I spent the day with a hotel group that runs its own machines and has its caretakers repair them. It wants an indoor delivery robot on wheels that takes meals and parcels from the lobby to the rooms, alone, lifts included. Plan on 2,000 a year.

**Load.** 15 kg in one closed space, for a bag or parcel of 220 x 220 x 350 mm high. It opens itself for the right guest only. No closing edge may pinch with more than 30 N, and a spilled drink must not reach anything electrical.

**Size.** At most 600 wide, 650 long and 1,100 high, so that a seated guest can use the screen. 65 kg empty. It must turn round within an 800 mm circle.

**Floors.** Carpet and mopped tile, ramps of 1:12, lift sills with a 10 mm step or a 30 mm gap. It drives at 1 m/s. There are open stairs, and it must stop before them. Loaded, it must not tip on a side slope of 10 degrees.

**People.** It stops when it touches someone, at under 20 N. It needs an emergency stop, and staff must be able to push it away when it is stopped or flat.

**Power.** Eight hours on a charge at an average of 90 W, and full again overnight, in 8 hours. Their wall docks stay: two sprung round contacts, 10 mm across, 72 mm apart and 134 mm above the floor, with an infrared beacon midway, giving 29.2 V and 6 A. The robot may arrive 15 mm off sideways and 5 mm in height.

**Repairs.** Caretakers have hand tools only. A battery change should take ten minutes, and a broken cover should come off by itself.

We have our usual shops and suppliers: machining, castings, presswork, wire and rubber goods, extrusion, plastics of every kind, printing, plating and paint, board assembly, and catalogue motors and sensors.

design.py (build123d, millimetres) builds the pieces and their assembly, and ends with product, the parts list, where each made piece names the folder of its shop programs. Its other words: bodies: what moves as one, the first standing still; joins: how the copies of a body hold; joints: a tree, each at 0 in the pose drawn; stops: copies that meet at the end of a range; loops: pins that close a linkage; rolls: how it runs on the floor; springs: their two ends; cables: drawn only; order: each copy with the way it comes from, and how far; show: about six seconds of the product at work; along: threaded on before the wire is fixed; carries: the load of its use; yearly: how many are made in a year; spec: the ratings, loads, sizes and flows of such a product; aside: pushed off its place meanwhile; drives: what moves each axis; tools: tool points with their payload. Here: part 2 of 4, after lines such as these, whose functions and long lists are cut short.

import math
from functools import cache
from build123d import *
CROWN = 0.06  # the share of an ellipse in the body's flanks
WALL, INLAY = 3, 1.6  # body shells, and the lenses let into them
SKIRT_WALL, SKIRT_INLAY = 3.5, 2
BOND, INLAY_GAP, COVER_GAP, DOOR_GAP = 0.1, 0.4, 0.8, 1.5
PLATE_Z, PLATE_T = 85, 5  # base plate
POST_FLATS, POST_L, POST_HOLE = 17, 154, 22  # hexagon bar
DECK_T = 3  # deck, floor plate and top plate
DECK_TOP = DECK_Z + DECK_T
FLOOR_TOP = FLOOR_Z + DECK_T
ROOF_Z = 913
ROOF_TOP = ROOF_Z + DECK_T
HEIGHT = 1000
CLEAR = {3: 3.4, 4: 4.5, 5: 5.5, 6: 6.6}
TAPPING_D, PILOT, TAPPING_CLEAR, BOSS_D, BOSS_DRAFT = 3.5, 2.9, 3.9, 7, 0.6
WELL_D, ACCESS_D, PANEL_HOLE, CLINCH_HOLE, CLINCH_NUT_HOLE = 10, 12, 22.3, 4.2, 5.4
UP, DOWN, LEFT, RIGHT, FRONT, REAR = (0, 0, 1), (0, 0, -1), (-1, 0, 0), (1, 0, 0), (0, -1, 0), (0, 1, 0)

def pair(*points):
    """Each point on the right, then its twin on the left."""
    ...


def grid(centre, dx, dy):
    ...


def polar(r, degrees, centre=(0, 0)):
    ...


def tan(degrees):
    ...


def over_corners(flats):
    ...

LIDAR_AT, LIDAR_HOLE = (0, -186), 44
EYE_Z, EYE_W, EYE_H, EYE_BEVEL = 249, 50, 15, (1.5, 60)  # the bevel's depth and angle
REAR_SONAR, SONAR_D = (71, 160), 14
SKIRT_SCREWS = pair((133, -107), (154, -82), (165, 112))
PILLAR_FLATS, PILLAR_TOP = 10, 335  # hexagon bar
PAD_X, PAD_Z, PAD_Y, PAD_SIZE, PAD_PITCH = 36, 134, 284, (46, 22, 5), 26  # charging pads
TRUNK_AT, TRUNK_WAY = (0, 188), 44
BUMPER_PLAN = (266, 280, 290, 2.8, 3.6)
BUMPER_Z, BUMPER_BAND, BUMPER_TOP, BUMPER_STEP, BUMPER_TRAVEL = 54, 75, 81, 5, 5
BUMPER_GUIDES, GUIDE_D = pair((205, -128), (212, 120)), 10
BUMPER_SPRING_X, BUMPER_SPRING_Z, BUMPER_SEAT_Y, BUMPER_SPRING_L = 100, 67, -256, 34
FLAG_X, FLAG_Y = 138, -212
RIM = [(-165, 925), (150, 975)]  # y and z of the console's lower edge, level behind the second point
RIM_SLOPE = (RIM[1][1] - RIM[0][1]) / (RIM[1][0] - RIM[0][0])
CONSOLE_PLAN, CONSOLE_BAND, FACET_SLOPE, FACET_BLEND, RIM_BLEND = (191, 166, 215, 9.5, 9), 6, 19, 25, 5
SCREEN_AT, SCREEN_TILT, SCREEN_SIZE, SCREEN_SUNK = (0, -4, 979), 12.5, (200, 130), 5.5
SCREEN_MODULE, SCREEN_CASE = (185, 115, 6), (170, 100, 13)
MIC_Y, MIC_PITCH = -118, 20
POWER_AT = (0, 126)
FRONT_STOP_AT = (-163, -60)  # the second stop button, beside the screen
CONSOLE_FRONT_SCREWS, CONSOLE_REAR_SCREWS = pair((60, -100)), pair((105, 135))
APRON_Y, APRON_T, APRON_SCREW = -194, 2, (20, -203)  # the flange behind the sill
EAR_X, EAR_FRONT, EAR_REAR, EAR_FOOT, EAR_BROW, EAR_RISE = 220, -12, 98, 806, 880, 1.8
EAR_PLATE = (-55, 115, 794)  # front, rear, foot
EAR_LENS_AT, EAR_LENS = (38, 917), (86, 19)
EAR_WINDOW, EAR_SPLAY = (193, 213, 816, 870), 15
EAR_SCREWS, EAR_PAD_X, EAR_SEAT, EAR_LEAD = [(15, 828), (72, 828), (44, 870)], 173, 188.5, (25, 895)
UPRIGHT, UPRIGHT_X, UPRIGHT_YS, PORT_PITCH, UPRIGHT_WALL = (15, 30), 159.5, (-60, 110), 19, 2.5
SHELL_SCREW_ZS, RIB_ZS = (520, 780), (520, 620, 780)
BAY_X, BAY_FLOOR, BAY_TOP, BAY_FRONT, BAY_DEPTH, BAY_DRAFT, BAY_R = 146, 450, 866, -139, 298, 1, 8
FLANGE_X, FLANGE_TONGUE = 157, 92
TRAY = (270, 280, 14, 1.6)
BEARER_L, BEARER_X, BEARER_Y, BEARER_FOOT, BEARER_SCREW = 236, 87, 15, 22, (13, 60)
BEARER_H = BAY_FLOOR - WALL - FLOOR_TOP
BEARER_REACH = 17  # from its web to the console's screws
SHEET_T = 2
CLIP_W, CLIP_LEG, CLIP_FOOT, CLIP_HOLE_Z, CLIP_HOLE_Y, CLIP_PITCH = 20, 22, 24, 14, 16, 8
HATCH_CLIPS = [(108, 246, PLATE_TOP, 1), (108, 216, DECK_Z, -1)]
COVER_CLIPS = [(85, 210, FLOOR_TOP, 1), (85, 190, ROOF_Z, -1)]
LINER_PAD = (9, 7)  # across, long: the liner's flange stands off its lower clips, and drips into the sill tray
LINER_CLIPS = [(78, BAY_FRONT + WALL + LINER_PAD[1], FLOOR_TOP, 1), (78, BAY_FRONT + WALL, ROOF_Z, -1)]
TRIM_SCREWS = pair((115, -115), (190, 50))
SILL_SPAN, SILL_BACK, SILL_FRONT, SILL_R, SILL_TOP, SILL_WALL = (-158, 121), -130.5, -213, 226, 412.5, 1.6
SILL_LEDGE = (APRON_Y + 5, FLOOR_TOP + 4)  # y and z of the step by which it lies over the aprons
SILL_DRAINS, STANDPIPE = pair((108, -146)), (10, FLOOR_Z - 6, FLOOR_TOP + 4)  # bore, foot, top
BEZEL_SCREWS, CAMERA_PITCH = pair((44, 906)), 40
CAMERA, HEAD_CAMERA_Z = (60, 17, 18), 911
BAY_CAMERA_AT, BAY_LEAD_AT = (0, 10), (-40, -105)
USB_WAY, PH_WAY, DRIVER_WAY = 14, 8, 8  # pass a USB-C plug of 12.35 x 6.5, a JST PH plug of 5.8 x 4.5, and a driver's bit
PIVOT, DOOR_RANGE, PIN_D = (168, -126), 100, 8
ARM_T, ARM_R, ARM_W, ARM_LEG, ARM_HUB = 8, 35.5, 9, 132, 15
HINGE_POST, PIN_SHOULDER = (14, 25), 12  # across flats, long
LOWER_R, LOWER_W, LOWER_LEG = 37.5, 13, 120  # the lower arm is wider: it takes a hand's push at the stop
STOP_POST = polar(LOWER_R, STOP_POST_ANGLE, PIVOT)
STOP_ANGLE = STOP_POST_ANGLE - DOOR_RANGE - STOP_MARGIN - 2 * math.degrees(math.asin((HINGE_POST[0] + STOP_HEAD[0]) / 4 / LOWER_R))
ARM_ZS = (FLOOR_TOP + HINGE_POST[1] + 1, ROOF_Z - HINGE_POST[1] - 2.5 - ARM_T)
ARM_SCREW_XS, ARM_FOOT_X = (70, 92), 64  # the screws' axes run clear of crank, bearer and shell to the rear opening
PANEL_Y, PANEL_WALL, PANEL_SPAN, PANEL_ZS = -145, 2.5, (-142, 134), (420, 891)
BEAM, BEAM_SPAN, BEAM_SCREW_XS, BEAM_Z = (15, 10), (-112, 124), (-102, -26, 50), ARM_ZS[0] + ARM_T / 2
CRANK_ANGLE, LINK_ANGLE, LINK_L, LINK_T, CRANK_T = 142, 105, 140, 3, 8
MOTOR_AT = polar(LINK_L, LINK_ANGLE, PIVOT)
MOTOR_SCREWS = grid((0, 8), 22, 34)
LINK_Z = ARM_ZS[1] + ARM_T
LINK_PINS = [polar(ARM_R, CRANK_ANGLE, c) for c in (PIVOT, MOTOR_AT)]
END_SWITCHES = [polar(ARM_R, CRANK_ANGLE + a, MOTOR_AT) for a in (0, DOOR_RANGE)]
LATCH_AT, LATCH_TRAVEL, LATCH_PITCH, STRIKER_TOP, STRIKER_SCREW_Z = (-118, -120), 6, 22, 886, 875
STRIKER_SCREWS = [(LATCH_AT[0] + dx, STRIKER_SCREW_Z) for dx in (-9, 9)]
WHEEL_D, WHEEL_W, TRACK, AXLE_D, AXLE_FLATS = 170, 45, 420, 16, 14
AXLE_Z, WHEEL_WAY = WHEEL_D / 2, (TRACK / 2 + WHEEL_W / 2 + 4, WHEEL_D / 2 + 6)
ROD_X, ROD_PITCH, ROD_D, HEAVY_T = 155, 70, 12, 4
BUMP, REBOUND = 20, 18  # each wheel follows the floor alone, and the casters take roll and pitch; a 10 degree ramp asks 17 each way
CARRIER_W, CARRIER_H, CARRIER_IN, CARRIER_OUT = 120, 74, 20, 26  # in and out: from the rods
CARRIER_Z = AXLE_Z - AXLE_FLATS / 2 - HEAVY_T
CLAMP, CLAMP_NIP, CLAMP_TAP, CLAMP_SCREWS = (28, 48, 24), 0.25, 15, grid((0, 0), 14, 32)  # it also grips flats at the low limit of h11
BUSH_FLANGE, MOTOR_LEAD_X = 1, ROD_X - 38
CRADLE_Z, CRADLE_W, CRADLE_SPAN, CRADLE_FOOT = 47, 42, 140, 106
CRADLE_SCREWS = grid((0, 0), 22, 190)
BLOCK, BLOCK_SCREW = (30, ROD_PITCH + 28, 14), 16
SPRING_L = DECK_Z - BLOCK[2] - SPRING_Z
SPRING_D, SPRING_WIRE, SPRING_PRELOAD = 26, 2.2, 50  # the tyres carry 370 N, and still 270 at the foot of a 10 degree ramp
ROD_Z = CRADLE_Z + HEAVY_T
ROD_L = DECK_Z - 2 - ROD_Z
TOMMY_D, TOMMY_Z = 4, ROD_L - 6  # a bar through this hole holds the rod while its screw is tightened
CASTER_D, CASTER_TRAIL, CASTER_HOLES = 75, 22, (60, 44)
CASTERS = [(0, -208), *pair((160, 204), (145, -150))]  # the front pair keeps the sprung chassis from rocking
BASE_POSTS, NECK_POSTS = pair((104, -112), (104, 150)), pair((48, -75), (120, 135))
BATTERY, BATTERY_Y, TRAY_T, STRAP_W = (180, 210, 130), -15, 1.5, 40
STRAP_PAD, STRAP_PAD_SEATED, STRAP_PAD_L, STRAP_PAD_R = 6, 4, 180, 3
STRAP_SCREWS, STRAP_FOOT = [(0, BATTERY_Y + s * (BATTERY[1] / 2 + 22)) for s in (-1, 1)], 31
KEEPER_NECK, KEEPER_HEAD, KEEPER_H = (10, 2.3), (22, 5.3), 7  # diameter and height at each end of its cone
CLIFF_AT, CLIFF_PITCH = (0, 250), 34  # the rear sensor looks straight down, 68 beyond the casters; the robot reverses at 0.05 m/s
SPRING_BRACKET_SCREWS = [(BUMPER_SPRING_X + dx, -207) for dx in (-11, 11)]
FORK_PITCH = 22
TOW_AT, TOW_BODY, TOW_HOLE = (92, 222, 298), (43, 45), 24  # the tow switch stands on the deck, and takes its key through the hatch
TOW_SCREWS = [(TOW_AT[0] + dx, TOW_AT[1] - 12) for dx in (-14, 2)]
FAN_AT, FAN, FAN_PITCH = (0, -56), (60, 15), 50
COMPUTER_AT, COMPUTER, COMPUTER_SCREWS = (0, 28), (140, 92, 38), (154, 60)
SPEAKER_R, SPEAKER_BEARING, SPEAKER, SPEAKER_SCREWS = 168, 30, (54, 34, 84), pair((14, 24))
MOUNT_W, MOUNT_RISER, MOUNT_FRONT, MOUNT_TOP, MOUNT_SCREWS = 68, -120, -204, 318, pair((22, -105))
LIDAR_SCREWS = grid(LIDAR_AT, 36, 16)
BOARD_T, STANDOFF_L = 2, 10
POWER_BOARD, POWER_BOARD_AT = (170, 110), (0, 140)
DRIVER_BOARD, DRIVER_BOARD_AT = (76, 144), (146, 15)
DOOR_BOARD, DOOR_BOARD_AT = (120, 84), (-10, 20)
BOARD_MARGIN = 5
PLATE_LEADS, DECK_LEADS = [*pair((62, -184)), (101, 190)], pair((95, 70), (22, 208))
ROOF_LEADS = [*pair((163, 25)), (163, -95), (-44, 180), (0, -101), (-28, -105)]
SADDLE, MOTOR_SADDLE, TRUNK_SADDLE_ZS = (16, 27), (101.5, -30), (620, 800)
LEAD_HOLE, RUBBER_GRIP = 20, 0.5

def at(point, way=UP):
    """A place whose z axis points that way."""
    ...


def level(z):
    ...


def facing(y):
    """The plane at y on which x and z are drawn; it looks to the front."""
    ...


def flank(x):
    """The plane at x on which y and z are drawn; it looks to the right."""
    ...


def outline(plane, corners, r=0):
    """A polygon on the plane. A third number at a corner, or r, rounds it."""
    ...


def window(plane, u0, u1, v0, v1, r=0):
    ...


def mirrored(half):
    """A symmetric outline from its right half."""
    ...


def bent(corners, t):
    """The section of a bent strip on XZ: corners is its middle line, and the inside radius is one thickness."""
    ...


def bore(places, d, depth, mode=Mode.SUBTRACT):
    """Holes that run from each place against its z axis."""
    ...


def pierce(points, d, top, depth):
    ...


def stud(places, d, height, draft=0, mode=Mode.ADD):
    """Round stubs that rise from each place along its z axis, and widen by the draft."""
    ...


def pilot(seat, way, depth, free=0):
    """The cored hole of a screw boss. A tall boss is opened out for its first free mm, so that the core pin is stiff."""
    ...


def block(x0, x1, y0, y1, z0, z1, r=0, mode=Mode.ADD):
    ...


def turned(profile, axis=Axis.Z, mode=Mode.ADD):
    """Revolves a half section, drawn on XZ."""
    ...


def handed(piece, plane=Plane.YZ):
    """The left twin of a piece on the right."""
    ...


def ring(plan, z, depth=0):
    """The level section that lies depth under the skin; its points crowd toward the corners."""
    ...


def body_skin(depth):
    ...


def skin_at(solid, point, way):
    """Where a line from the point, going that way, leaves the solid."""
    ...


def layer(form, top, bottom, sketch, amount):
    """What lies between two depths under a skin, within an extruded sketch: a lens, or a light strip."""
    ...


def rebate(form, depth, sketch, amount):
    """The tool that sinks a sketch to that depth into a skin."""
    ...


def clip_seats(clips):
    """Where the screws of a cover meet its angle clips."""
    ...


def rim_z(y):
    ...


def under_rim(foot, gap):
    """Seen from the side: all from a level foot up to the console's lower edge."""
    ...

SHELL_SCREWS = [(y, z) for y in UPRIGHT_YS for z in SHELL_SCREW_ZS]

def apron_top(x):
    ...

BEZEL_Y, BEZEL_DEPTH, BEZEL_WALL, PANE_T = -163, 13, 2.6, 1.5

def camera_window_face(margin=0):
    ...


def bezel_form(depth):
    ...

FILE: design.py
@cache
def make_camera_bezel():
    with BuildPart() as p:
        add(bezel_form(0))
        add(bezel_form(BEZEL_WALL), mode=Mode.SUBTRACT)
        stud([at((x, BAY_FRONT, z), FRONT) for x, z in BEZEL_SCREWS], BOSS_D - 0.2, BAY_FRONT - BEZEL_Y - 1, BOSS_DRAFT)
        for x, z in BEZEL_SCREWS:
            pilot((x, BAY_FRONT, z), FRONT, BAY_FRONT - BEZEL_Y - BEZEL_WALL)
        extrude(window(facing(BEZEL_Y + 4), -28, 28, 908, 919, 3), 6, mode=Mode.SUBTRACT)
    return p.part


def make_camera_window():  # black to the eye, clear to the camera's infrared
    with BuildPart() as p:
        extrude(Pos(0, -BOND, 0) * camera_window_face(), PANE_T, dir=FRONT)
    return p.part


# ---------------------------------------------------------------- ear pods
EAR_ROOF = Vector(EAR_RISE, -RIM_SLOPE, 1).normalized()
EAR_TURN = math.degrees(math.atan(RIM_SLOPE))
EAR_TWIN = Pos(0, *EAR_LENS_AT) * Rot(EAR_TURN, 0, 0) * Rot(0, 0, 180) * Rot(-EAR_TURN, 0, 0) * Pos(0, -EAR_LENS_AT[0], -EAR_LENS_AT[1])


@cache
def ear_form(depth):
    faces = [((EAR_X, EAR_FRONT, EAR_BROW), EAR_ROOF), ((EAR_X, EAR_FRONT, 0), (tan(EAR_SPLAY), -1, 0)), ((EAR_X, EAR_REAR, 0), (tan(EAR_SPLAY), 1, 0)), ((EAR_X, 0, EAR_FOOT), (tan(10), 0, -1))]
    with BuildPart() as p:
        block(170 - depth, EAR_X - depth, -100, 200, 750, 1050)
        for point, normal in faces:
            split(bisect_by=Plane(point, z_dir=normal).offset(-depth), keep=Keep.BOTTOM)
        for end, r in ((0, 10), (-1, 24)):
            fillet(ShapeList(e for e in p.edges() if e.center().Z < EAR_FOOT + 8 and abs(e.tangent_at().X) > 0.8 and e.length > 48).sort_by(Axis.Y)[end], r - depth)
        fillet([e for e in p.edges() if e.center().X > 180 and (e.center().Z > EAR_BROW - 8 or e.center().X > EAR_X - depth - 0.1)], 6 - depth)
    return p.part


def ear_lens_face(margin=0, rounded=1):
    plane = Plane((186, *EAR_LENS_AT), (0, 1, RIM_SLOPE), RIGHT)
    return window(plane, -EAR_LENS[0] / 2 - margin, EAR_LENS[0] / 2 + margin, -EAR_LENS[1] / 2 - margin, EAR_LENS[1] / 2 + margin, rounded * max(4 + margin, 1))


def ear_window_face(margin=0):
    x0, x1, z0, z1 = EAR_WINDOW
    return window(facing(12), x0 - margin, x1 + margin, z0 - margin, z1 + margin, 5 + margin)


@cache
def make_ear_pod_right():
    front, rear, foot = EAR_PLATE
    with BuildPart() as room:
        add(ear_form(WALL))
        stud([at((180, y, z), RIGHT) for y, z in EAR_SCREWS], WELL_D + 5, 45, BOSS_DRAFT, Mode.SUBTRACT)
    with BuildPart() as p:
        extrude(outline(flank(172), [(front, foot, 26), (rear, foot, 26), (rear, rim_z(rear) - 4, 8), (front, rim_z(front) - 4, 12)]), 30)
        add(body_skin(-2.6), mode=Mode.INTERSECT)
        add(ear_form(0))
        add(body_skin(-BOND), mode=Mode.SUBTRACT)
        add(room.part, mode=Mode.SUBTRACT)
        add(rebate(ear_form, INLAY + BOND, ear_lens_face(INLAY_GAP), 40), mode=Mode.SUBTRACT)
        extrude(ear_lens_face(-5), 40, mode=Mode.SUBTRACT)
        add(rebate(ear_form, INLAY + BOND, ear_window_face(INLAY_GAP), 40), mode=Mode.SUBTRACT)
        seats = [at((EAR_SEAT, y, z), RIGHT) for y, z in EAR_SCREWS]
        stud(seats, WELL_D, 40, 1.5, Mode.SUBTRACT)
        bore(seats, TAPPING_CLEAR, 20)
    return p.part


def make_ear_pod_left():
    return handed(make_ear_pod_right())


@cache
def make_ear_lens():
    with BuildPart() as p:
        add(layer(ear_form, 0, INLAY, ear_lens_face(), 40))
    return p.part


def make_ear_window():
    x0, x1, z0, z1 = EAR_WINDOW
    with BuildPart() as p:
        block((z0 - z1) / 2, (z1 - z0) / 2, (x0 - x1) / 2, (x1 - x0) / 2, 0, PANE_T, 5.5)
    return p.part


def ear_window_place(side):
    x, z = sum(EAR_WINDOW[:2]) / 2, sum(EAR_WINDOW[2:]) / 2
    return Location(Plane((side * x, EAR_FRONT + (x - EAR_X) * tan(EAR_SPLAY), z), UP, (side * tan(EAR_SPLAY), -1, 0)).offset(-INLAY))


# ---------------------------------------------------------------- console
SCREEN_PLANE = Plane(SCREEN_AT, RIGHT, (0, -tan(SCREEN_TILT), 1))
FRONT_FACET = Plane((0, -CONSOLE_PLAN[1], RIM[0][1] + CONSOLE_BAND), RIGHT, (0, -tan(FACET_SLOPE + 3), 1))
SIDE_FACETS = [Plane((s * CONSOLE_PLAN[0], 0, rim_z(0) + CONSOLE_BAND), z_dir=(s * tan(FACET_SLOPE), -RIM_SLOPE, 1)) for s in (1, -1)]
FACETS = [SCREEN_PLANE, level(HEIGHT), FRONT_FACET, *SIDE_FACETS,
          *[Plane((s * CONSOLE_PLAN[0], 0, RIM[1][1] + CONSOLE_BAND), z_dir=(s * tan(FACET_SLOPE), 0, 1)) for s in (1, -1)],
          Plane((0, CONSOLE_PLAN[2], RIM[1][1] + CONSOLE_BAND), z_dir=(0, tan(FACET_SLOPE), 1))]
CONSOLE_SEATS = [(*s, ROOF_TOP) for s in CONSOLE_FRONT_SCREWS] + [(*s, ROOF_TOP + BEARER_H) for s in CONSOLE_REAR_SCREWS]
# The front stop button stands square on the left facet.
STOP_FACET = SIDE_FACETS[1].z_dir
FRONT_STOP = Location(Plane((*FRONT_STOP_AT, rim_z(FRONT_STOP_AT[1]) + CONSOLE_BAND + (CONSOLE_PLAN[0] + FRONT_STOP_AT[0]) * tan(FACET_SLOPE)),
                            Vector(REAR).cross(STOP_FACET), STOP_FACET))


@cache
def console_form(depth):
    plan = lambda z: (*CONSOLE_PLAN, CROWN)
    wide, long = (v / 2 + 0.6 + 0.8 * depth for v in SCREEN_SIZE)
    with BuildPart() as p:
        block(-200, 200, -180, 230, 890, HEIGHT + 10)
        for facet in FACETS:
            split(bisect_by=facet.offset(-depth), keep=Keep.BOTTOM)
        fillet([e for e in p.edges() if abs(e.center().X) < 199 and -179 < e.center().Y < 229 and e.center().Z > 900], FACET_BLEND - depth)
        loft([ring(plan, z, depth + (z - RIM[0][1]) * tan(1)) for z in (900, HEIGHT + 10)], ruled=True, mode=Mode.INTERSECT)
        band = p.faces().filter_by(GeomType.BSPLINE).sort_by(SortBy.AREA)[-1]
        fillet([e for e in band.edges() if min(v.Z for v in e.vertices()) > 901], RIM_BLEND - depth)
        extrude(window(SCREEN_PLANE.offset(-SCREEN_SUNK - depth), -wide, wide, -long, long, 4 + depth), 14, taper=-16, mode=Mode.SUBTRACT)
    return p.part


@cache
def make_console():
    with BuildPart() as room:
        add(console_form(WALL))
        stud([at(s) for s in CONSOLE_SEATS], BOSS_D, 50, BOSS_DRAFT, Mode.SUBTRACT)
    with BuildPart() as p:
        add(console_form(0))
        extrude(under_rim(880, 0), 520, mode=Mode.SUBTRACT)
        with BuildPart():
            stud([at(s) for s in CONSOLE_SEATS[:2]], BOSS_D + 2, 30)
            stud([at(s) for s in CONSOLE_SEATS[2:]], BOSS_D + 2, 20)
        add(room.part, mode=Mode.SUBTRACT)
        for s in CONSOLE_SEATS:
            pilot(s, UP, skin_at(console_form(WALL), s, UP).Z - s[2], 14)
        wide, long = SCREEN_MODULE[0] / 2 + 1.5, SCREEN_MODULE[1] / 2 + 2
        extrude(window(SCREEN_PLANE.offset(-14), -wide, wide, -long - 1.5, long - 1.5, 3), 14, dir=UP, mode=Mode.SUBTRACT)
        pierce([POWER_AT], PANEL_HOLE, HEIGHT + 1, 6)
        pierce([tuple((FRONT_STOP * Pos(0, 0, -WALL / 2)).position)[:2]], PANEL_HOLE + 0.4, HEIGHT + 1, 60)  # upright, as the mould opens; the button leans in it
        pierce([((k - 1.5) * MIC_PITCH, MIC_Y) for k in range(4)], 2, 960, 20)
    return p.part


# ---------------------------------------------------------------- cargo bay
BAY_BACK = BAY_FRONT + BAY_DEPTH


def bay_x(y):
    return BAY_X - (y - BAY_FRONT) * tan(BAY_DRAFT)


def bay_top(y):
    return BAY_TOP - (y - BAY_FRONT) * tan(2 * BAY_DRAFT)


@cache
def bay_form(grow):
    """The room of the bay, grown outward: its floor is level, and the ceiling takes the draft of both."""
    with BuildPart() as p:
        loft([window(facing(y), -bay_x(y) - grow, bay_x(y) + grow, BAY_FLOOR - grow, bay_top(y) + grow, BAY_R + grow) for y in (BAY_FRONT - 10, BAY_BACK + grow)], ruled=True)
        fillet(p.edges().group_by(Axis.Y)[-1], 4 + grow)
    return p.part


SIDE_PLUGS = [at((s * (bay_x(y) - 0.2), y, z), (-s, 0, 0)) for s in (1, -1) for y, z in SHELL_SCREWS]
ROOF_PLUGS = [at((x, y, bay_top(y) - 0.3), DOWN) for x, y, _ in CONSOLE_SEATS]
FLOOR_PLUGS = [at((*post, BAY_FLOOR)) for post in NECK_POSTS]  # over the four screws by which the whole body lifts off the base
LINER_FEET = [at((x, BAY_FRONT, z), FRONT) for x, _, z in clip_seats(LINER_CLIPS[:1])]
BACK_PLUG = at((0, BAY_BACK, (BAY_FLOOR + BAY_TOP) / 2), FRONT)  # where the sprue stood


@cache
def liner_blank():
    foot, top, low, high = SILL_TOP + 0.5, ROOF_Z - 1, ARM_ZS[0] + ARM_T + 5, ARM_ZS[1] - 2
    notch = lambda z0, z1: [(ARM_FOOT_X - 4, z0), (ARM_FOOT_X - 4, z1)]  # round the foot of a hinge arm
    flange = [(-FLANGE_X, foot), (FLANGE_TONGUE, foot), (FLANGE_TONGUE, ARM_ZS[0] - 2), *notch(ARM_ZS[0] - 2, low), (FLANGE_X, low), (FLANGE_X, high), *notch(high, LINK_Z + 2),
              (FLANGE_TONGUE, LINK_Z + 2), (FLANGE_TONGUE, top), (-FLANGE_TONGUE, top), (-FLANGE_TONGUE, STRIKER_SCREW_Z - 4), (-FLANGE_X, STRIKER_SCREW_Z - 4)]
    with BuildPart() as p:
        add(bay_form(WALL))
        split(bisect_by=facing(BAY_FRONT), keep=Keep.BOTTOM)
        extrude(outline(facing(BAY_FRONT + WALL), flange, 2), WALL)
        add(bay_form(0), mode=Mode.SUBTRACT)
        stud([at(seat, FRONT) for seat in clip_seats(LINER_CLIPS[:1])], LINER_PAD[0], LINER_PAD[1] + 0.5, 2 * BAY_DRAFT)
        bore([at((x, BAY_FRONT, z), FRONT) for x, _, z in clip_seats(LINER_CLIPS)], CLEAR[4] + 0.5, WALL)
        stud([at((x, BAY_FRONT + WALL, z), REAR) for x, _, z in clip_seats(LINER_CLIPS[:1])], CLEAR[4] + 0.6, LINER_PAD[1] + 1, 2 * BAY_DRAFT, Mode.SUBTRACT)
        bore([at((x, BAY_FRONT - 1, z), FRONT) for x, z in BEZEL_SCREWS], TAPPING_CLEAR, 5)
        bore([at((x, BAY_FRONT - 1, HEAD_CAMERA_Z - 4), FRONT) for x in (-CAMERA_PITCH / 2, CAMERA_PITCH / 2)], CLEAR[3], 5)
        extrude(window(facing(BAY_FRONT + WALL + 1), -USB_WAY / 2, USB_WAY / 2, HEAD_CAMERA_Z - 10, top + 3, 2), 5, mode=Mode.SUBTRACT)  # camera plug
    return p.part


@cache
def make_liner():
    with BuildPart() as p:
        add(liner_blank())
        bore([place * Pos(0, 0, 1) for place in [*SIDE_PLUGS, *ROOF_PLUGS, *FLOOR_PLUGS, BACK_PLUG]], ACCESS_D, 6)
        bore([at((*c, bay_top(c[1]) - 1), DOWN) for c in (BAY_CAMERA_AT, BAY_LEAD_AT)], ACCESS_D, 6)
    return p.part


def tray_form(inset):
    long, wide, high, _ = TRAY
    with BuildPart() as p:
        extrude(window(level(inset), -long / 2 + 4 + inset, long / 2 - 4 - inset, -wide / 2 + 4 + inset, wide / 2 - 4 - inset, 20 - inset), high + 6, taper=-15)
        fillet(p.edges().group_by(Axis.Z)[0], 6 - inset)
    return p.part


def make_spill_tray():
    with BuildPart() as p:
        add(tray_form(0))
        add(tray_form(TRAY[3]), mode=Mode.SUBTRACT)
        split(bisect_by=level(TRAY[2]), keep=Keep.BOTTOM)
    return p.part


@cache
def sill_form(depth):
    with BuildSketch(level(SILL_TOP + depth)) as plan:
        with Locations((0, SILL_FRONT + SILL_R)):
            Circle(SILL_R - depth)
        add(window(Plane.XY, SILL_SPAN[0] + depth, SILL_SPAN[1] - depth, SILL_FRONT - 1, SILL_BACK - depth), mode=Mode.INTERSECT)
        fillet(plan.vertices(), 5 - depth)
    with BuildPart() as p:
        extrude(-plan.sketch.face(), SILL_TOP - FLOOR_TOP, taper=2)
        extrude(window(level(FLOOR_TOP), -200, 200, -260, SILL_LEDGE[0] + depth), SILL_LEDGE[1] + depth - FLOOR_TOP, taper=2, mode=Mode.SUBTRACT)
    return p.part


def standpipes(wall):
    d, foot, top = STANDPIPE
    with BuildPart() as p:
        with BuildSketch(level(foot)), Locations(*SILL_DRAINS):
            Circle(d / 2 + wall)
        extrude(amount=FLOOR_TOP + SILL_WALL - foot if wall else top - foot, taper=-1)
        if wall:
            extrude(p.faces().group_by(Axis.Z)[-1], top - FLOOR_TOP - SILL_WALL, taper=2)
    return p.part


@cache
def make_sill_tray():
    pad = apron_top(APRON_SCREW[0] + BOSS_D / 2)
    with BuildPart() as p:
        add(sill_form(0))
        add(sill_form(SILL_WALL), mode=Mode.SUBTRACT)
        add(standpipes(SILL_WALL))
        add(standpipes(0), mode=Mode.SUBTRACT)
        stud([Pos(*s, pad) for s in pair(APRON_SCREW)], BOSS_D, SILL_LEDGE[1] - pad)
        pierce(pair(APRON_SCREW), CLEAR[3] + 0.4, SILL_TOP, 8)
    return p.part


# ---------------------------------------------------------------- chassis
def around(centre, offsets):
    return [(centre[0] + dx, centre[1] + dy) for dx, dy in offsets]


def board_holes(size, centre=(0, 0)):
    return grid(centre, size[0] - 2 * BOARD_MARGIN, size[1] - 2 * BOARD_MARGIN)


def clip_feet(clips, up, way):
    """Where the angle clips that stand up (or hang down) are screwed to their plate; way is where their cover lies in y."""
    return pair(*[(x + s * CLIP_PITCH / 2, y - way * CLIP_HOLE_Y) for x, y, _, u in clips if u == up for s in (-1, 1)])


CASTER_SCREWS = [p for c in CASTERS for p in grid(c, *CASTER_HOLES)]
CRADLE_FEET = pair(*around((ROD_X, 0), CRADLE_SCREWS))
BLOCK_SCREWS = pair((ROD_X, -BLOCK_SCREW), (ROD_X, BLOCK_SCREW))
CLIFF_HOLES = pair((CLIFF_PITCH / 2, 0))
CLIFF_SCREWS = around(CLIFF_AT, CLIFF_HOLES)
FORKS = pair((FLAG_X, FLAG_Y))
FORK_SCREWS = [(x + s * FORK_PITCH / 2, y) for x, y in FORKS for s in (-1, 1)]
SPEAKERS = [Rot(0, 0, s * SPEAKER_BEARING) * Pos(0, -SPEAKER_R, DECK_TOP) for s in (1, -1)]
SPEAKER_FEET = [tuple((place * Pos(*p)).position)[:2] for place in SPEAKERS for p in SPEAKER_SCREWS]
DECK_STANDOFFS = board_holes(POWER_BOARD, POWER_BOARD_AT) + pair(*board_holes(DRIVER_BOARD, DRIVER_BOARD_AT))
ROOF_STANDOFFS = board_holes(DOOR_BOARD, DOOR_BOARD_AT)
UPRIGHTS = pair(*[(UPRIGHT_X, y) for y in UPRIGHT_YS])
UPRIGHT_SCREWS = [(x, y + s * PORT_PITCH / 2) for x, y in UPRIGHTS for s in (-1, 1)]
BAY_BEARER_SCREWS = pair(*[(BEARER_X + BEARER_SCREW[0], BEARER_Y + s * BEARER_SCREW[1]) for s in (-1, 1)])
CONSOLE_BEARER_Y = CONSOLE_REAR_SCREWS[0][1] - BEARER_REACH
CONSOLE_BEARER_SCREWS = pair((BEARER_SCREW[1], CONSOLE_BEARER_Y - BEARER_SCREW[0]))
LATCH_SCREWS = around(LATCH_AT, pair((LATCH_PITCH / 2, 0)))


def make_base_plate():
    with BuildPart() as p:
        extrude(outline(level(0), mirrored([(236, -254, 160), (236, 260, 116)])), PLATE_T)
        inner, wheel, outer = ROD_X - CARRIER_IN - 4, ROD_X + CARRIER_OUT + 2, BUMPER_PLAN[0]
        long, short = WHEEL_WAY[1], CARRIER_W / 2 + 5
        for s in (1, -1):  # wheel and carrier pass through
            half = [(MOTOR_LEAD_X - 6, 10, 5), (inner, 10, 4), (inner, short, 4), (wheel, short, 4), (wheel, long, 6), (outer, long, 6)]
            extrude(outline(level(0), [(s * x, w * y, r) for w, row in ((1, half), (-1, half[::-1])) for x, y, r in row]), PLATE_T, mode=Mode.SUBTRACT)
        pierce(BASE_POSTS, CLEAR[6], PLATE_T, PLATE_T)
        pierce(PLATE_LEADS, LEAD_HOLE, PLATE_T, PLATE_T)
        pierce(CASTER_SCREWS + CRADLE_FEET + BUMPER_GUIDES + STRAP_SCREWS, 5, PLATE_T, PLATE_T)
        pierce(pair(*SPRING_BRACKET_SCREWS), 4, PLATE_T, PLATE_T)
        pierce(CLIFF_SCREWS + FORK_SCREWS + clip_feet(HATCH_CLIPS, 1, 1), 3, PLATE_T, PLATE_T)
    return p.part


def make_deck():
    with BuildPart() as p:
        extrude(outline(level(0), mirrored([(202, -196, 190), (202, 226, 112)])), DECK_T)
        pierce([FAN_AT], FAN[0] - 4, DECK_T, DECK_T)
        pierce(DECK_LEADS, LEAD_HOLE, DECK_T, DECK_T)
        pierce(STRAP_SCREWS[1:], ACCESS_D, DECK_T, DECK_T)
        pierce(BASE_POSTS + NECK_POSTS, CLEAR[6], DECK_T, DECK_T)
        pierce(BLOCK_SCREWS, CLEAR[5], DECK_T, DECK_T)
        pierce(SKIRT_SCREWS, CLEAR[4], DECK_T, DECK_T)
        pierce(DECK_STANDOFFS, CLINCH_HOLE, DECK_T, DECK_T)
        pierce(grid(FAN_AT, FAN_PITCH, FAN_PITCH) + grid(COMPUTER_AT, *COMPUTER_SCREWS) + MOUNT_SCREWS + SPEAKER_FEET + TOW_SCREWS + clip_feet(HATCH_CLIPS, -1, 1), 3, DECK_T, DECK_T)
    return p.part


def hexagon_bar(flats, length):
    """A spanner holds it while its screws are tightened. The corners are chamfered at both ends."""
    end, corner = flats / 2 - HEX_CHAMFER, over_corners(flats) / 2 + HEX_CHAMFER
    with BuildSketch() as section:
        RegularPolygon(flats / 2, 6, major_radius=False)
    extrude(section.sketch, length)
    turned([(0, 0), (end, 0), (corner, corner - end), (corner, length - corner + end), (end, length), (0, length)], mode=Mode.INTERSECT)


def tapped_bar(flats, length, thread, depth):
    with BuildPart() as p:
        hexagon_bar(flats, length)
        ends = [at((0, 0, length)), at((0, 0, 0), DOWN)]
        bore(ends, thread, depth)
        bore(ends, TAP_DRILL[thread], depth + TAP_RUNOUT)
    return p.part


TAP_DRILL = {3: 2.5, 4: 3.3, 5: 4.2, 6: 5, 8: 7}  # M8 is the fine thread of the end switches
TAP_RUNOUT, HEX_CHAMFER = 4, 0.3
BARS = {"post": (POST_FLATS, POST_L, 6, 16), "pillar": (PILLAR_FLATS, PILLAR_TOP - DECK_TOP, 4, 10), "guide_rod": (ROD_D - 0.04, ROD_L, 6, 16)}


def make_post():
    return tapped_bar(*BARS["post"])


def make_pillar():
    return tapped_bar(*BARS["pillar"])


def make_guide_rod():
    d, length, thread, depth = BARS["guide_rod"]
    with BuildPart() as p:
        turned([(0, 0), (d / 2 - 0.5, 0), (d / 2, 0.5), (d / 2, length - 1), (d / 2 - 1, length), (0, length)])
        bore([at((0, 0, 0), DOWN)], thread, depth)
        bore([at((0, 0, 0), DOWN)], TAP_DRILL[thread], depth + TAP_RUNOUT)
        bore([at((0, -ROD_D / 2, TOMMY_Z), FRONT)], TOMMY_D, ROD_D)
    return p.part


RODS = [(0, s * ROD_PITCH / 2) for s in (-1, 1)]
# Middle lines of the bent pieces, with thickness and width.
HALF = HEAVY_T / 2
CARRIER = ([(-CARRIER_IN, HALF), (CARRIER_OUT - HALF, HALF), (CARRIER_OUT - HALF, CARRIER_H - HALF), (-CARRIER_IN, CARRIER_H - HALF)], HEAVY_T, CARRIER_W)
CRADLE = (mirrored([(-CRADLE_FOOT, PLATE_Z - CRADLE_Z - HALF), (-CRADLE_SPAN / 2, PLATE_Z - CRADLE_Z - HALF), (-CRADLE_SPAN / 2, HALF)]), HEAVY_T, CRADLE_W)

STRAP_END = BATTERY[1] / 2 + 1.5
STRAP = (mirrored([(-STRAP_END - STRAP_FOOT, 1), (-STRAP_END, 1), (-STRAP_END, BATTERY[2] + STRAP_PAD_SEATED + 1)]), SHEET_T, STRAP_W)
BATTERY_TRAY = (mirrored([(-BATTERY[0] / 2 - 2.5, 36), (-BATTERY[0] / 2 - 2.5, TRAY_T / 2)]), TRAY_T, 2 * (STRAP_END + STRAP_FOOT))
CLIP = ([(-CLIP_FOOT, 1), (-1, 1), (-1, CLIP_LEG)], SHEET_T, CLIP_W)
BEARER = ([(BEARER_FOOT, 1), (-1, 1), (-1, BEARER_H - 1), (-32, BEARER_H - 1)], SHEET_T, BEARER_L)
SPRING_FACE = BUMPER_SEAT_Y + BUMPER_SPRING_L
SPRING_BRACKET = ([(SPRING_FACE + 24, -1), (SPRING_FACE + 1, -1), (SPRING_FACE + 1, -28)], SHEET_T, 36)
SENSOR_MOUNT = ([(MOUNT_RISER + 24, 1), (MOUNT_RISER, 1), (MOUNT_RISER, MOUNT_TOP - DECK_TOP - 1), (MOUNT_FRONT + 1, MOUNT_TOP - DECK_TOP - 1), (MOUNT_FRONT + 1, -10)], SHEET_T, MOUNT_W)
STRIKER = ([(1, -20), (1, -1), (LATCH_AT[1] - PANEL_Y + 9, -1)], SHEET_T, 32)
SWITCH_BRACKET = ([(TOW_AT[1] - 19, 1), (TOW_AT[1] - 1, 1), (TOW_AT[1] - 1, TOW_AT[2] - DECK_TOP + 20)], SHEET_T, 40)
ALONG_Y = Rot(0, 0, 90)  # turns a bent piece's section into the side view


def strip(corners, t, width):
    extrude(bent(corners, t), width / 2, both=True)


def axle_window():
    return (CARRIER_OUT - 11, AXLE_D + 1, HEAVY_T + AXLE_FLATS + 2)  # where it starts on the flange, its width, its top


def make_carrier():
    x, wide, top = axle_window()
    with BuildPart() as p:
        strip(*CARRIER)
        block(x, CARRIER_OUT + 1, -wide / 2, wide / 2, -1, top, mode=Mode.SUBTRACT)
        pierce(RODS, ROD_D + 2, CARRIER_H, CARRIER_H)  # reamed in line for the bushes
        pierce(CLAMP_SCREWS, CLEAR[5], HEAVY_T, HEAVY_T)
    return p.part


def make_axle_clamp():
    long, wide, high = CLAMP
    with BuildPart() as p:
        block(-long / 2, long / 2, -wide / 2, wide / 2, CLAMP_NIP, high)
        block(-long, long, -AXLE_D / 2 - 0.1, AXLE_D / 2 + 0.1, 0, AXLE_FLATS, mode=Mode.SUBTRACT)  # bears on the axle's flat before its feet seat
        pierce(CLAMP_SCREWS, TAP_DRILL[5], high, high)
        bore([at((*s, CLAMP_NIP), DOWN) for s in CLAMP_SCREWS], 5, CLAMP_TAP)
    return p.part


def make_cradle():
    with BuildPart() as p:
        strip(*CRADLE)
        pierce([(y, x) for x, y in RODS], CLEAR[6], HEAVY_T, HEAVY_T)
        pierce([(y, x) for x, y in CRADLE_SCREWS], CLEAR[5], PLATE_Z - CRADLE_Z, HEAVY_T)
    return p.part


def make_spring_block():
    wide, long, high = BLOCK
    with BuildPart() as p:
        block(-wide / 2, wide / 2, -long / 2, long / 2, 0, high)
        pierce(RODS, ROD_D, high, high)
        chamfer(p.edges().filter_by(GeomType.CIRCLE).group_by(Axis.Z)[0], 0.5)
        pierce([(0, -BLOCK_SCREW), (0, BLOCK_SCREW)], 5, high, high)
    return p.part


def tube(outer, inner, length):
    with BuildPart() as p:
        stud([Pos()], outer, length)
        stud([Pos()], inner, length, mode=Mode.SUBTRACT)
    return p.part


def make_suspension_spring():  # coil springs are drawn as the tube that they fill
    return tube(SPRING_D, SPRING_D - 2 * SPRING_WIRE, SPRING_L)


BUMP_STOP, REBOUND_RING = (20, ROD_D - RUBBER_GRIP, SPRING_L - BUSH_FLANGE - BUMP), (24, ROD_D - RUBBER_GRIP, CARRIER_Z - BUSH_FLANGE - REBOUND - ROD_Z)


def make_bump_stop():
    return tube(*BUMP_STOP)


def make_rebound_ring():
    return tube(*REBOUND_RING)


BUMPER_SPRING = (8, 0.6)  # outside, wire


def make_bumper_spring():
    return tube(BUMPER_SPRING[0], BUMPER_SPRING[0] - 2 * BUMPER_SPRING[1], BUMPER_SPRING_L)


GUIDE_L, GUIDE_HEAD = PLATE_Z - BUMPER_TOP + SKIRT_WALL + 0.3, (18, 2)


def make_bumper_guide():
    (head, thick), hole = GUIDE_HEAD, CLEAR[5] / 2
    with BuildPart() as p:
        turned([(hole, 0), (head / 2, 0), (head / 2, thick), (GUIDE_D / 2, thick), (GUIDE_D / 2, thick + GUIDE_L), (hole, thick + GUIDE_L)])
    return p.part


def make_spring_bracket():
    with BuildPart() as p:
        strip(*SPRING_BRACKET)
        pierce([(y, x - BUMPER_SPRING_X) for x, y in SPRING_BRACKET_SCREWS], CLEAR[4], 0, SHEET_T)
        bore([at((SPRING_FACE, 0, BUMPER_SPRING_Z - PLATE_Z), LEFT)], 4, SHEET_T)  # clinch stud
    return p.part


def make_battery_tray():
    with BuildPart() as p:
        strip(*BATTERY_TRAY)
        pierce([(x, y - BATTERY_Y) for x, y in STRAP_SCREWS], CLEAR[5], TRAY_T, TRAY_T)
    return p.part


def strap_slot(end):
    """The front foot slides under the keeper, so that strap and battery come out through the hatch."""
    with BuildSketch() as s:
        with Locations((end, 0)):
            SlotCenterToCenter(2 * (STRAP_SCREWS[0][1] - BATTERY_Y - STRAP[0][0][0]), KEEPER_NECK[0] + 0.6)
    return s.sketch


def make_battery_strap():
    with BuildPart() as p:
        strip(*STRAP)
        extrude(strap_slot(STRAP[0][0][0]), SHEET_T, mode=Mode.SUBTRACT)
        pierce([(STRAP_SCREWS[1][1] - BATTERY_Y, 0)], CLEAR[5], SHEET_T, SHEET_T)
    return p.part


def make_strap_pad():
    with BuildPart() as p:
        block(-STRAP_W / 2, STRAP_W / 2, -STRAP_PAD_L / 2, STRAP_PAD_L / 2, 0, STRAP_PAD, STRAP_PAD_R)
    return p.part


def make_strap_keeper():
    """Drawn head down. The strap comes in riding 2 high on its pad; the cone under the head draws its foot onto the tray."""
    (neck, low), (head, high), hole = KEEPER_NECK, KEEPER_HEAD, CLEAR[5] / 2
    with BuildPart() as p:
        turned([(hole, 0), (head / 2, 0), (head / 2, KEEPER_H - high), (neck / 2, KEEPER_H - low), (neck / 2, KEEPER_H), (hole, KEEPER_H)])
    return p.part


def make_switch_bracket():
    with BuildPart() as p:
        strip(*SWITCH_BRACKET)
        pierce([(y, TOW_AT[0] - x) for x, y in TOW_SCREWS], CLEAR[3], SHEET_T, SHEET_T)
        bore([at((TOW_AT[1], 0, TOW_AT[2] - DECK_TOP), RIGHT)], PANEL_HOLE, SHEET_T)
    return p.part


def make_angle_clip():
    with BuildPart() as p:
        strip(*CLIP)
        pierce([(-CLIP_HOLE_Y, s * CLIP_PITCH / 2) for s in (-1, 1)], CLEAR[3], SHEET_T, SHEET_T)
        bore([at((0, 0, CLIP_HOLE_Z), RIGHT)], CLINCH_NUT_HOLE, SHEET_T)
    return p.part


MOUNT_WINDOW = (MOUNT_RISER + 7, EYE_Z - DECK_TOP + 10)  # lets a driver through to a camera screw: where it starts on the foot, and its top


def make_sensor_mount():
    with BuildPart() as p:
        strip(*SENSOR_MOUNT)
        pierce([(y, x) for x, y in MOUNT_SCREWS], CLEAR[3], SHEET_T, SHEET_T)
        pierce([(y, x) for x, y in LIDAR_SCREWS], CLEAR[3], MOUNT_TOP - DECK_TOP, SHEET_T)
        bore([at((MOUNT_FRONT, s * CAMERA_PITCH / 2, EYE_Z - DECK_TOP + 4), LEFT) for s in (-1, 1)], CLEAR[3], SHEET_T)
        bore([at((MOUNT_FRONT, 0, EYE_Z - DECK_TOP + 5), LEFT)], USB_WAY, SHEET_T)  # camera plug
        for y in (-CAMERA_PITCH / 2, CAMERA_PITCH / 2):
            block(MOUNT_RISER - SHEET_T, MOUNT_WINDOW[0], y - DRIVER_WAY / 2, y + DRIVER_WAY / 2, -1, MOUNT_WINDOW[1], mode=Mode.SUBTRACT)
    return p.part


def make_charging_pad():
    long, wide, thick = PAD_SIZE
    with BuildPart() as p:
        block(-long / 2, long / 2, -wide / 2, wide / 2, 0, thick, 4)
        pierce([(0, 0), *pair((PAD_PITCH / 2, 0))], 4, thick, thick)
    return p.part


# ---------------------------------------------------------------- upper frame and door mechanism
CONNECTOR_D = 24


def make_floor_plate():
    with BuildPart() as p:
        extrude(outline(level(0), mirrored([(217, -215, 213), (217, 236, 200)])), DECK_T)
        block(-60, 60, -40, 120, 0, DECK_T, 25, Mode.SUBTRACT)
        pierce([TRUNK_AT], CONNECTOR_D + 0.3, DECK_T, DECK_T)
        pierce(SILL_DRAINS, STANDPIPE[0] + 2 * SILL_WALL + 2.8, DECK_T, DECK_T)
        pierce(NECK_POSTS + [PIVOT, STOP_POST], CLEAR[6], DECK_T, DECK_T)
        pierce(UPRIGHT_SCREWS, CLEAR[5], DECK_T, DECK_T)
        pierce(TRIM_SCREWS + pair(APRON_SCREW) + BAY_BEARER_SCREWS + clip_feet(COVER_CLIPS, 1, 1) + clip_feet(LINER_CLIPS, 1, -1), 3, DECK_T, DECK_T)
    return p.part


def make_top_plate():
    with BuildPart() as p:
        extrude(outline(level(0), mirrored([(70, BAY_FRONT + 2, 3), (70, -152, 3), (179, -152, 36), (179, 198, 55)])), DECK_T)
        pierce(ROOF_LEADS, LEAD_HOLE, DECK_T, DECK_T)
        pierce([MOTOR_AT], 15, DECK_T, DECK_T)
        pierce(CONSOLE_REAR_SCREWS + LINK_PINS[:1], ACCESS_D, DECK_T, DECK_T)
        pierce([LATCH_AT], 9, DECK_T, DECK_T)  # the plunger's tail
        pierce([PIVOT], CLEAR[6], DECK_T, DECK_T)
        pierce(UPRIGHT_SCREWS, CLEAR[5], DECK_T, DECK_T)
        pierce(CONSOLE_FRONT_SCREWS, TAPPING_CLEAR, DECK_T, DECK_T)
        pierce(around(MOTOR_AT, MOTOR_SCREWS) + LATCH_SCREWS, CLEAR[3], DECK_T, DECK_T)
        pierce(ROOF_STANDOFFS, CLINCH_HOLE, DECK_T, DECK_T)
        pierce(END_SWITCHES, 8, DECK_T, DECK_T)
        pierce(CONSOLE_BEARER_SCREWS + clip_feet(COVER_CLIPS, -1, 1) + clip_feet(LINER_CLIPS, -1, -1), 3, DECK_T, DECK_T)
    return p.part


UPRIGHT_L, UPRIGHT_TAP, UPRIGHT_VOID = ROOF_Z - FLOOR_TOP, 16, 9


def upright_section():
    deep, wide = UPRIGHT
    with BuildSketch() as s:
        RectangleRounded(deep, wide, 1)
        RectangleRounded(deep - 2 * UPRIGHT_WALL, UPRIGHT_VOID, 1, mode=Mode.SUBTRACT)
        with Locations((0, -PORT_PITCH / 2), (0, PORT_PITCH / 2)):
            Circle(TAP_DRILL[5] / 2, mode=Mode.SUBTRACT)
    return s.sketch


def make_upright():
    with BuildPart() as p:
        extrude(upright_section(), UPRIGHT_L)
        bore([at((0, s * PORT_PITCH / 2, z), way) for s in (-1, 1) for z, way in ((0, DOWN), (UPRIGHT_L, UP))], 5, UPRIGHT_TAP)
        sides = [at((-UPRIGHT[0] / 2, 0, z - FLOOR_TOP), LEFT) for z in SHELL_SCREW_ZS]
        bore(sides, 8, UPRIGHT_WALL)  # the head passes the near wall
        bore(sides, TAPPING_CLEAR, UPRIGHT[0])
    return p.part


def make_bearer():
    with BuildPart() as p:
        strip(*BEARER)
        pierce([(BEARER_SCREW[0], s * BEARER_SCREW[1]) for s in (-1, 1)], CLEAR[3], SHEET_T, SHEET_T)
        pierce([(-BEARER_REACH, x) for x, _ in CONSOLE_REAR_SCREWS], TAPPING_CLEAR, BEARER_H, SHEET_T)
    return p.part


ARM_BORE = PIN_D + 2


def hinge_arm(r, wide, leg, eye, eye_d, thread, screw_hole, pad=0):
    """A gooseneck about its pivot: hub, leg, the bow that passes round the shell's edge, the foot on the door, and a tapped eye on the bow."""
    foot = PANEL_Y - PIVOT[1]
    with BuildSketch() as plan:
        Circle(r + wide / 2)
        Circle(r - wide / 2, mode=Mode.SUBTRACT)
        Polygon((0, 0), polar(70, min(leg, eye)), polar(70, 140), (-70, 20), (-70, foot), (-20, foot), align=None, mode=Mode.INTERSECT)
        with Locations(polar(r / 2, leg)):
            SlotCenterToCenter(r, wide, rotation=leg)
        add(window(Plane.XY, ARM_FOOT_X - PIVOT[0], 3 - r, foot, foot + wide))
        if pad:
            add(window(Plane.XY, ARM_FOOT_X - PIVOT[0], BEAM_SPAN[1] - PIVOT[0], foot - pad, foot))
        Circle(ARM_HUB / 2)
        with Locations(polar(r, eye)):
            Circle(eye_d / 2)
    with BuildPart() as p:
        extrude(plan.sketch, ARM_T)
        pierce([(0, 0)], ARM_BORE, ARM_T, ARM_T)
        pierce([polar(r, eye)], thread, ARM_T, ARM_T)
        bore([at((x - PIVOT[0], foot - pad, ARM_T / 2), FRONT) for x in ARM_SCREW_XS], screw_hole, wide + pad)
    return p.part


def make_upper_hinge_arm():
    return hinge_arm(ARM_R, ARM_W, ARM_LEG, CRANK_ANGLE, 11.6, 4, TAPPING_CLEAR)


def make_lower_hinge_arm():
    return hinge_arm(LOWER_R, LOWER_W, LOWER_LEG, STOP_ANGLE, LOWER_W + 1, 6, CLEAR[4], PANEL_WALL)


def make_door_beam():
    """Its face for the panel lies up, on z = 0."""
    deep, high = BEAM
    with BuildPart() as p:
        block(*BEAM_SPAN, -high / 2, high / 2, -deep, 0)
        pierce([(x, 0) for x in BEAM_SCREW_XS + ARM_SCREW_XS], 4, 0, deep)
    return p.part


def make_hinge_tie():
    """Lies under the floor plate, and takes the tilt of the hinge post and the stop post against each other."""
    with BuildPart() as p:
        with BuildSketch():
            with Locations((LOWER_R / 2, 0)):
                SlotCenterToCenter(LOWER_R, ARM_HUB)
        extrude(amount=ARM_T)
        pierce([(0, 0), (LOWER_R, 0)], CLEAR[6], ARM_T, ARM_T)
    return p.part


def make_hinge_post():
    flats, length = HINGE_POST
    with BuildPart() as p:
        hexagon_bar(flats, length)
        pierce([(0, 0)], 6, length, length)
    return p.part


def make_crank():
    with BuildPart() as p:
        with BuildSketch():
            Circle(10)
            with Locations((ARM_R / 2, 0)):
                SlotCenterToCenter(ARM_R, 13)
        extrude(amount=CRANK_T)
        pierce([(0, 0)], PIN_D, CRANK_T, CRANK_T)
        pierce([(ARM_R, 0)], 4, CRANK_T, CRANK_T)
        bore([at((-10, 0, CRANK_T / 2), LEFT)], 4, 8)  # set screw, onto the shaft's flat
    return p.part


def make_link():
    with BuildPart() as p:
        with BuildSketch():
            with Locations((LINK_L / 2, 0)):
                Rectangle(LINK_L, 8)
            with Locations((0, 0), (LINK_L, 0)):
                Circle(5.8)
        extrude(amount=LINK_T)
        pierce([(0, 0), (LINK_L, 0)], 5, LINK_T, LINK_T)
    return p.part


LATCH_WINDOW, LATCH_WINDOW_X, SETTING_SLOT = (11, 12, 2), LATCH_AT[1] - PANEL_Y - 1, (TAPPING_CLEAR + 2, TAPPING_CLEAR)
STRIKER_HOLES = [(0, x - LATCH_AT[0], z - STRIKER_TOP) for x, z in STRIKER_SCREWS]


def make_striker():
    """Its height is set in its slots. The motor draws the door onto its foam; the plunger drops with the door from 1.5 short of shut to 3.5 past it."""
    with BuildPart() as p:
        strip(*STRIKER)
        with BuildSketch():
            with Locations((LATCH_WINDOW_X, 0)):
                RectangleRounded(*LATCH_WINDOW)
        extrude(amount=-SHEET_T, mode=Mode.SUBTRACT)
        with BuildSketch(flank(0)):
            with Locations(*[hole[1:] for hole in STRIKER_HOLES]):
                SlotOverall(*SETTING_SLOT, rotation=90)
        extrude(amount=SHEET_T, mode=Mode.SUBTRACT)
    return p.part


SEAL = (90, 10, 8)  # long, wide, thick. Soft open foam against rattle, not water: the door squeezes the two by 26%, with 5 N and 0.8 N m


def make_door_seal():
    with BuildPart() as p:
        block(-SEAL[0] / 2, SEAL[0] / 2, -SEAL[1] / 2, SEAL[1] / 2, 0, SEAL[2])
    return p.part


# ---------------------------------------------------------------- boards
def bare_board(size):
    with BuildPart() as p:
        block(-size[0] / 2, size[0] / 2, -size[1] / 2, size[1] / 2, 0, BOARD_T, 3)
        pierce(board_holes(size), 3.2, BOARD_T, BOARD_T)
    return p.part


def make_power_board():
    return bare_board(POWER_BOARD)


def make_wheel_driver():
    return bare_board(DRIVER_BOARD)


def make_door_board():
    return bare_board(DOOR_BOARD)


# ---------------------------------------------------------------- bought: hub motor about x, its axle toward -x
HUB_D, AIR_GAP_D, HUB_BEARING, BEARING_XS = 146, 126, (17, 35, 10), (-16, 10)
AXLE_END, AXLE_SHOULDER, AXLE_BORE_END = ROD_X - CLAMP[0] / 2 - 1 - TRACK / 2, ROD_X + CARRIER_OUT - TRACK / 2, -8


def make_hub_motor_stator():
    r, seat, pack = AXLE_D / 2, HUB_BEARING[0] / 2, AIR_GAP_D / 2 - 0.4
    with BuildPart() as p:
        turned([(AXLE_END, 4.5), (AXLE_END, r), (AXLE_SHOULDER, r), (AXLE_SHOULDER, 11), (-23, 11), (-23, seat), (-5, seat), (-5, 13), (-2, 13), (-2, 44), (-14, 44), (-14, pack),
                (14, pack), (14, 44), (2, 44), (2, 13), (5, 13), (5, seat), (16, seat), (16, 0), (AXLE_BORE_END, 0), (AXLE_BORE_END, 4.5)], Axis.X)
        for s in (1, -1):
            block(AXLE_END, AXLE_SHOULDER, -r, r, min(s * AXLE_FLATS / 2, s * r), max(s * AXLE_FLATS / 2, s * r), mode=Mode.SUBTRACT)
    return p.part


def make_hub_motor_rotor():
    w, r, gap, seat = WHEEL_W / 2, HUB_D / 2, AIR_GAP_D / 2, HUB_BEARING[1] / 2
    with BuildPart() as p:
        turned([(-w, 9), (-w, r), (w, r), (w, 0), (18, 0), (18, 15), (15, 15), (15, seat), (5, seat), (5, 22), (18, 22), (18, gap), (-18, gap), (-18, 22), (-11, 22), (-11, seat),
                (-21, seat), (-21, 9)], Axis.X)
    return p.part


def make_tyre():
    w = WHEEL_W / 2
    with BuildPart() as p:
        turned([(-w, HUB_D / 2), (-w, WHEEL_D / 2, 7), (w, WHEEL_D / 2, 7), (w, HUB_D / 2)], Axis.X)
    return p.part


def bearing_ring(inner, outer):
    with BuildPart() as p:
        turned([(-HUB_BEARING[2] / 2, inner), (-HUB_BEARING[2] / 2, outer), (HUB_BEARING[2] / 2, outer), (HUB_BEARING[2] / 2, inner)], Axis.X)
    return p.part


def make_hub_bearing_inner():
    return bearing_ring(HUB_BEARING[0] / 2, 13)


def make_hub_bearing_outer():
    return bearing_ring(13.04, HUB_BEARING[1] / 2)


def flanged_bush(bore_d, flange, length):
    r = bore_d / 2
    with BuildPart() as p:
        turned([(r + 0.02, -BUSH_FLANGE), (flange / 2, -BUSH_FLANGE), (flange / 2, 0), (r + 1.04, 0), (r + 1.04, length - 0.8), (r + 0.6, length), (r + 0.02, length)])
    return p.part


def make_rod_bush():
    return flanged_bush(ROD_D, 20, 8)


def make_hinge_bush():
    return flanged_bush(PIN_D, 15, 6.5)


# ---------------------------------------------------------------- bought: caster, about its swivel on the floor
RACE_Z, FORK_W, CASTER_W = 79, 14, 42


def make_caster_plate():
    with BuildPart() as p:
        block(-CASTER_HOLES[0] / 2 - 7, CASTER_HOLES[0] / 2 + 7, -CASTER_HOLES[1] / 2 - 7, CASTER_HOLES[1] / 2 + 7, PLATE_Z - 3, PLATE_Z, 6)
        stud([Pos(0, 0, RACE_Z)], 42, 4)
        turned([(0, RACE_Z), (4, RACE_Z), (4, 72), (5.5, 72), (5.5, 69.5), (0, 69.5)])  # king pin
        pierce(grid((0, 0), *CASTER_HOLES), CLEAR[5], PLATE_Z, 3)
    return p.part


def make_caster_fork():
    with BuildPart() as p:
        stud([Pos(0, 0, RACE_Z - 3)], 44, 2.95)
        extrude(outline(flank(-FORK_W / 2), [(18, RACE_Z - 2), (-20, RACE_Z - 2), (-CASTER_TRAIL - 13, 39, 14), (-CASTER_TRAIL, 21, 10), (7, 45, 20)]), FORK_W)
        bore([at((FORK_W / 2, -CASTER_TRAIL, CASTER_D / 2), RIGHT)], 8.08, FORK_W)
        turned([(0, RACE_Z), (4.05, RACE_Z), (4.05, 72.05), (5.6, 72.05), (5.6, 69.4), (0, 69.4)], mode=Mode.SUBTRACT)
    return p.part


def make_caster_wheel():
    r, outer, inner = CASTER_D / 2, CASTER_W / 2, FORK_W / 2 + 0.1
    with BuildPart() as p:
        turned(mirrored([(outer - 2, 0), (outer - 2, r - 12), (outer, r - 10), (outer, r, 4), (inner, r, 2), (inner, 4)]), Axis.X)
    return p.part


# ---------------------------------------------------------------- bought: electrics
BATTERY_PLUG = (-45, BATTERY[1] / 2 + 14, 105)


def make_battery():
    wide, long, high = BATTERY
    with BuildPart() as p:
        block(-wide / 2, wide / 2, -long / 2, long / 2, 0, high, 8)
        chamfer(p.edges().group_by(Axis.Z)[-1], 3)
        x, y, z = BATTERY_PLUG
        block(x - 14, x + 14, long / 2, y, z - 8, z + 8, 2)
    return p.part


def make_computer():
    wide, long, high = COMPUTER
    with BuildPart() as p:
        block(-wide / 2, wide / 2, -long / 2, long / 2, 0, high - 10, 4)
        block(-wide / 2 - 13, wide / 2 + 13, -37, 37, 0, 2, 3)
        with Locations((0, 0, high - 5)), GridLocations(8, 1, 16, 1):
            Box(2.5, long - 10, 10)
        pierce(grid((0, 0), *COMPUTER_SCREWS), CLEAR[3], 2, 2)
    return p.part


def make_fan():
    side, high = FAN
    with BuildPart() as p:
        block(-side / 2, side / 2, -side / 2, side / 2, 0, high, 4)
        pierce([(0, 0)], side - 3, high, high)
        stud([Pos()], 24, high - 1)
        for turn in (0, 90):
            with Locations((0, 0, 1)):
                Box(side - 2, 3, 2, rotation=(0, 0, turn))
        with Locations((0, 0, 8.5)), PolarLocations(19, 7):
            Box(16, 1, 12, rotation=(50, 0, 0))
        pierce(grid((0, 0), FAN_PITCH, FAN_PITCH), CLEAR[3], high, high)
    return p.part


def make_speaker():
    wide, deep, high = SPEAKER
    with BuildPart() as p:
        block(-wide / 2, wide / 2, -deep / 2, deep / 2, 0, high, 4)
        block(-20, 20, deep / 2 - 1, 30, 0, 3, 1)
        bore([at((0, -deep / 2, 48), FRONT)], 44, 3)
        pierce(SPEAKER_SCREWS, CLEAR[3], 3, 3)
    return p.part


def make_lidar():
    with BuildPart() as p:
        block(-23, 23, -22, 30, 0, 21, 8)
        stud([Pos(0, 0, 21)], LIDAR_HOLE - 4, 33)
        fillet(p.edges().group_by(Axis.Z)[-1], 4)
        bore([at((*s, 0), DOWN) for s in grid((0, 0), 36, 16)], 3, 6)
    return p.part


def make_depth_camera():
    """Its back lies on y = 0 and it looks to the front."""
    wide, deep, high = CAMERA
    with BuildPart() as p:
        extrude(window(facing(0), -wide / 2, wide / 2, -high / 2, high / 2, 6), deep)
        bore([at((x, -deep, 0), FRONT) for x in (-17, 0, 17)], 9, 1)
        bore([at((s * CAMERA_PITCH / 2, 0, 4), REAR) for s in (-1, 1)], 3, 7)
    return p.part


def push_in(d, length, bezel, proud):
    """A rubber barrel that is pushed into a hole of size d until its bezel meets the face at z = 0."""
    r = (d + RUBBER_GRIP) / 2
    with BuildPart() as p:
        turned([(0, -length), (r - 0.6, -length), (r, 1 - length), (r, 0), (bezel / 2, 0), (bezel / 2, proud / 2), (bezel / 2 - 1, proud), (0, proud)])
    return p.part


def make_sonar():
    return push_in(SONAR_D, 15, SONAR_D + 3, 1.4)


def make_dock_receiver():
    return push_in(10, 12, 13, 1.4)


def make_bay_camera():
    return push_in(ACCESS_D, 16, 20, 4)


def make_blanking_plug():
    return push_in(ACCESS_D, 3.4, 15, 1)


def make_floor_plug():
    r = (ACCESS_D + RUBBER_GRIP) / 2
    with BuildPart() as p:
        turned([(0, -WALL - 1), (r - 0.6, -WALL - 1), (r, -WALL), (r, 0), (0, 0)])
    return p.part


def make_grommet():
    with BuildPart() as p:
        add(push_in(LEAD_HOLE, PLATE_T + 1, LEAD_HOLE + 3, 1))
        pierce([(0, 0)], LEAD_HOLE - 3, 1, PLATE_T + 2)
    return p.part


def make_cable_saddle():
    """The cables pass along y."""
    wide, high = SADDLE
    with BuildPart() as p:
        block(-wide / 2, wide / 2, -wide / 2, wide / 2, 0, 2, 2)
        extrude(window(facing(0), -wide / 2, wide / 2, 0.5, high, 1), 2.5, both=True)
        extrude(window(facing(0), 1.5 - wide / 2, wide / 2 - 1.5, 3, high - 1.5, 2), 3, both=True, mode=Mode.SUBTRACT)
    return p.part
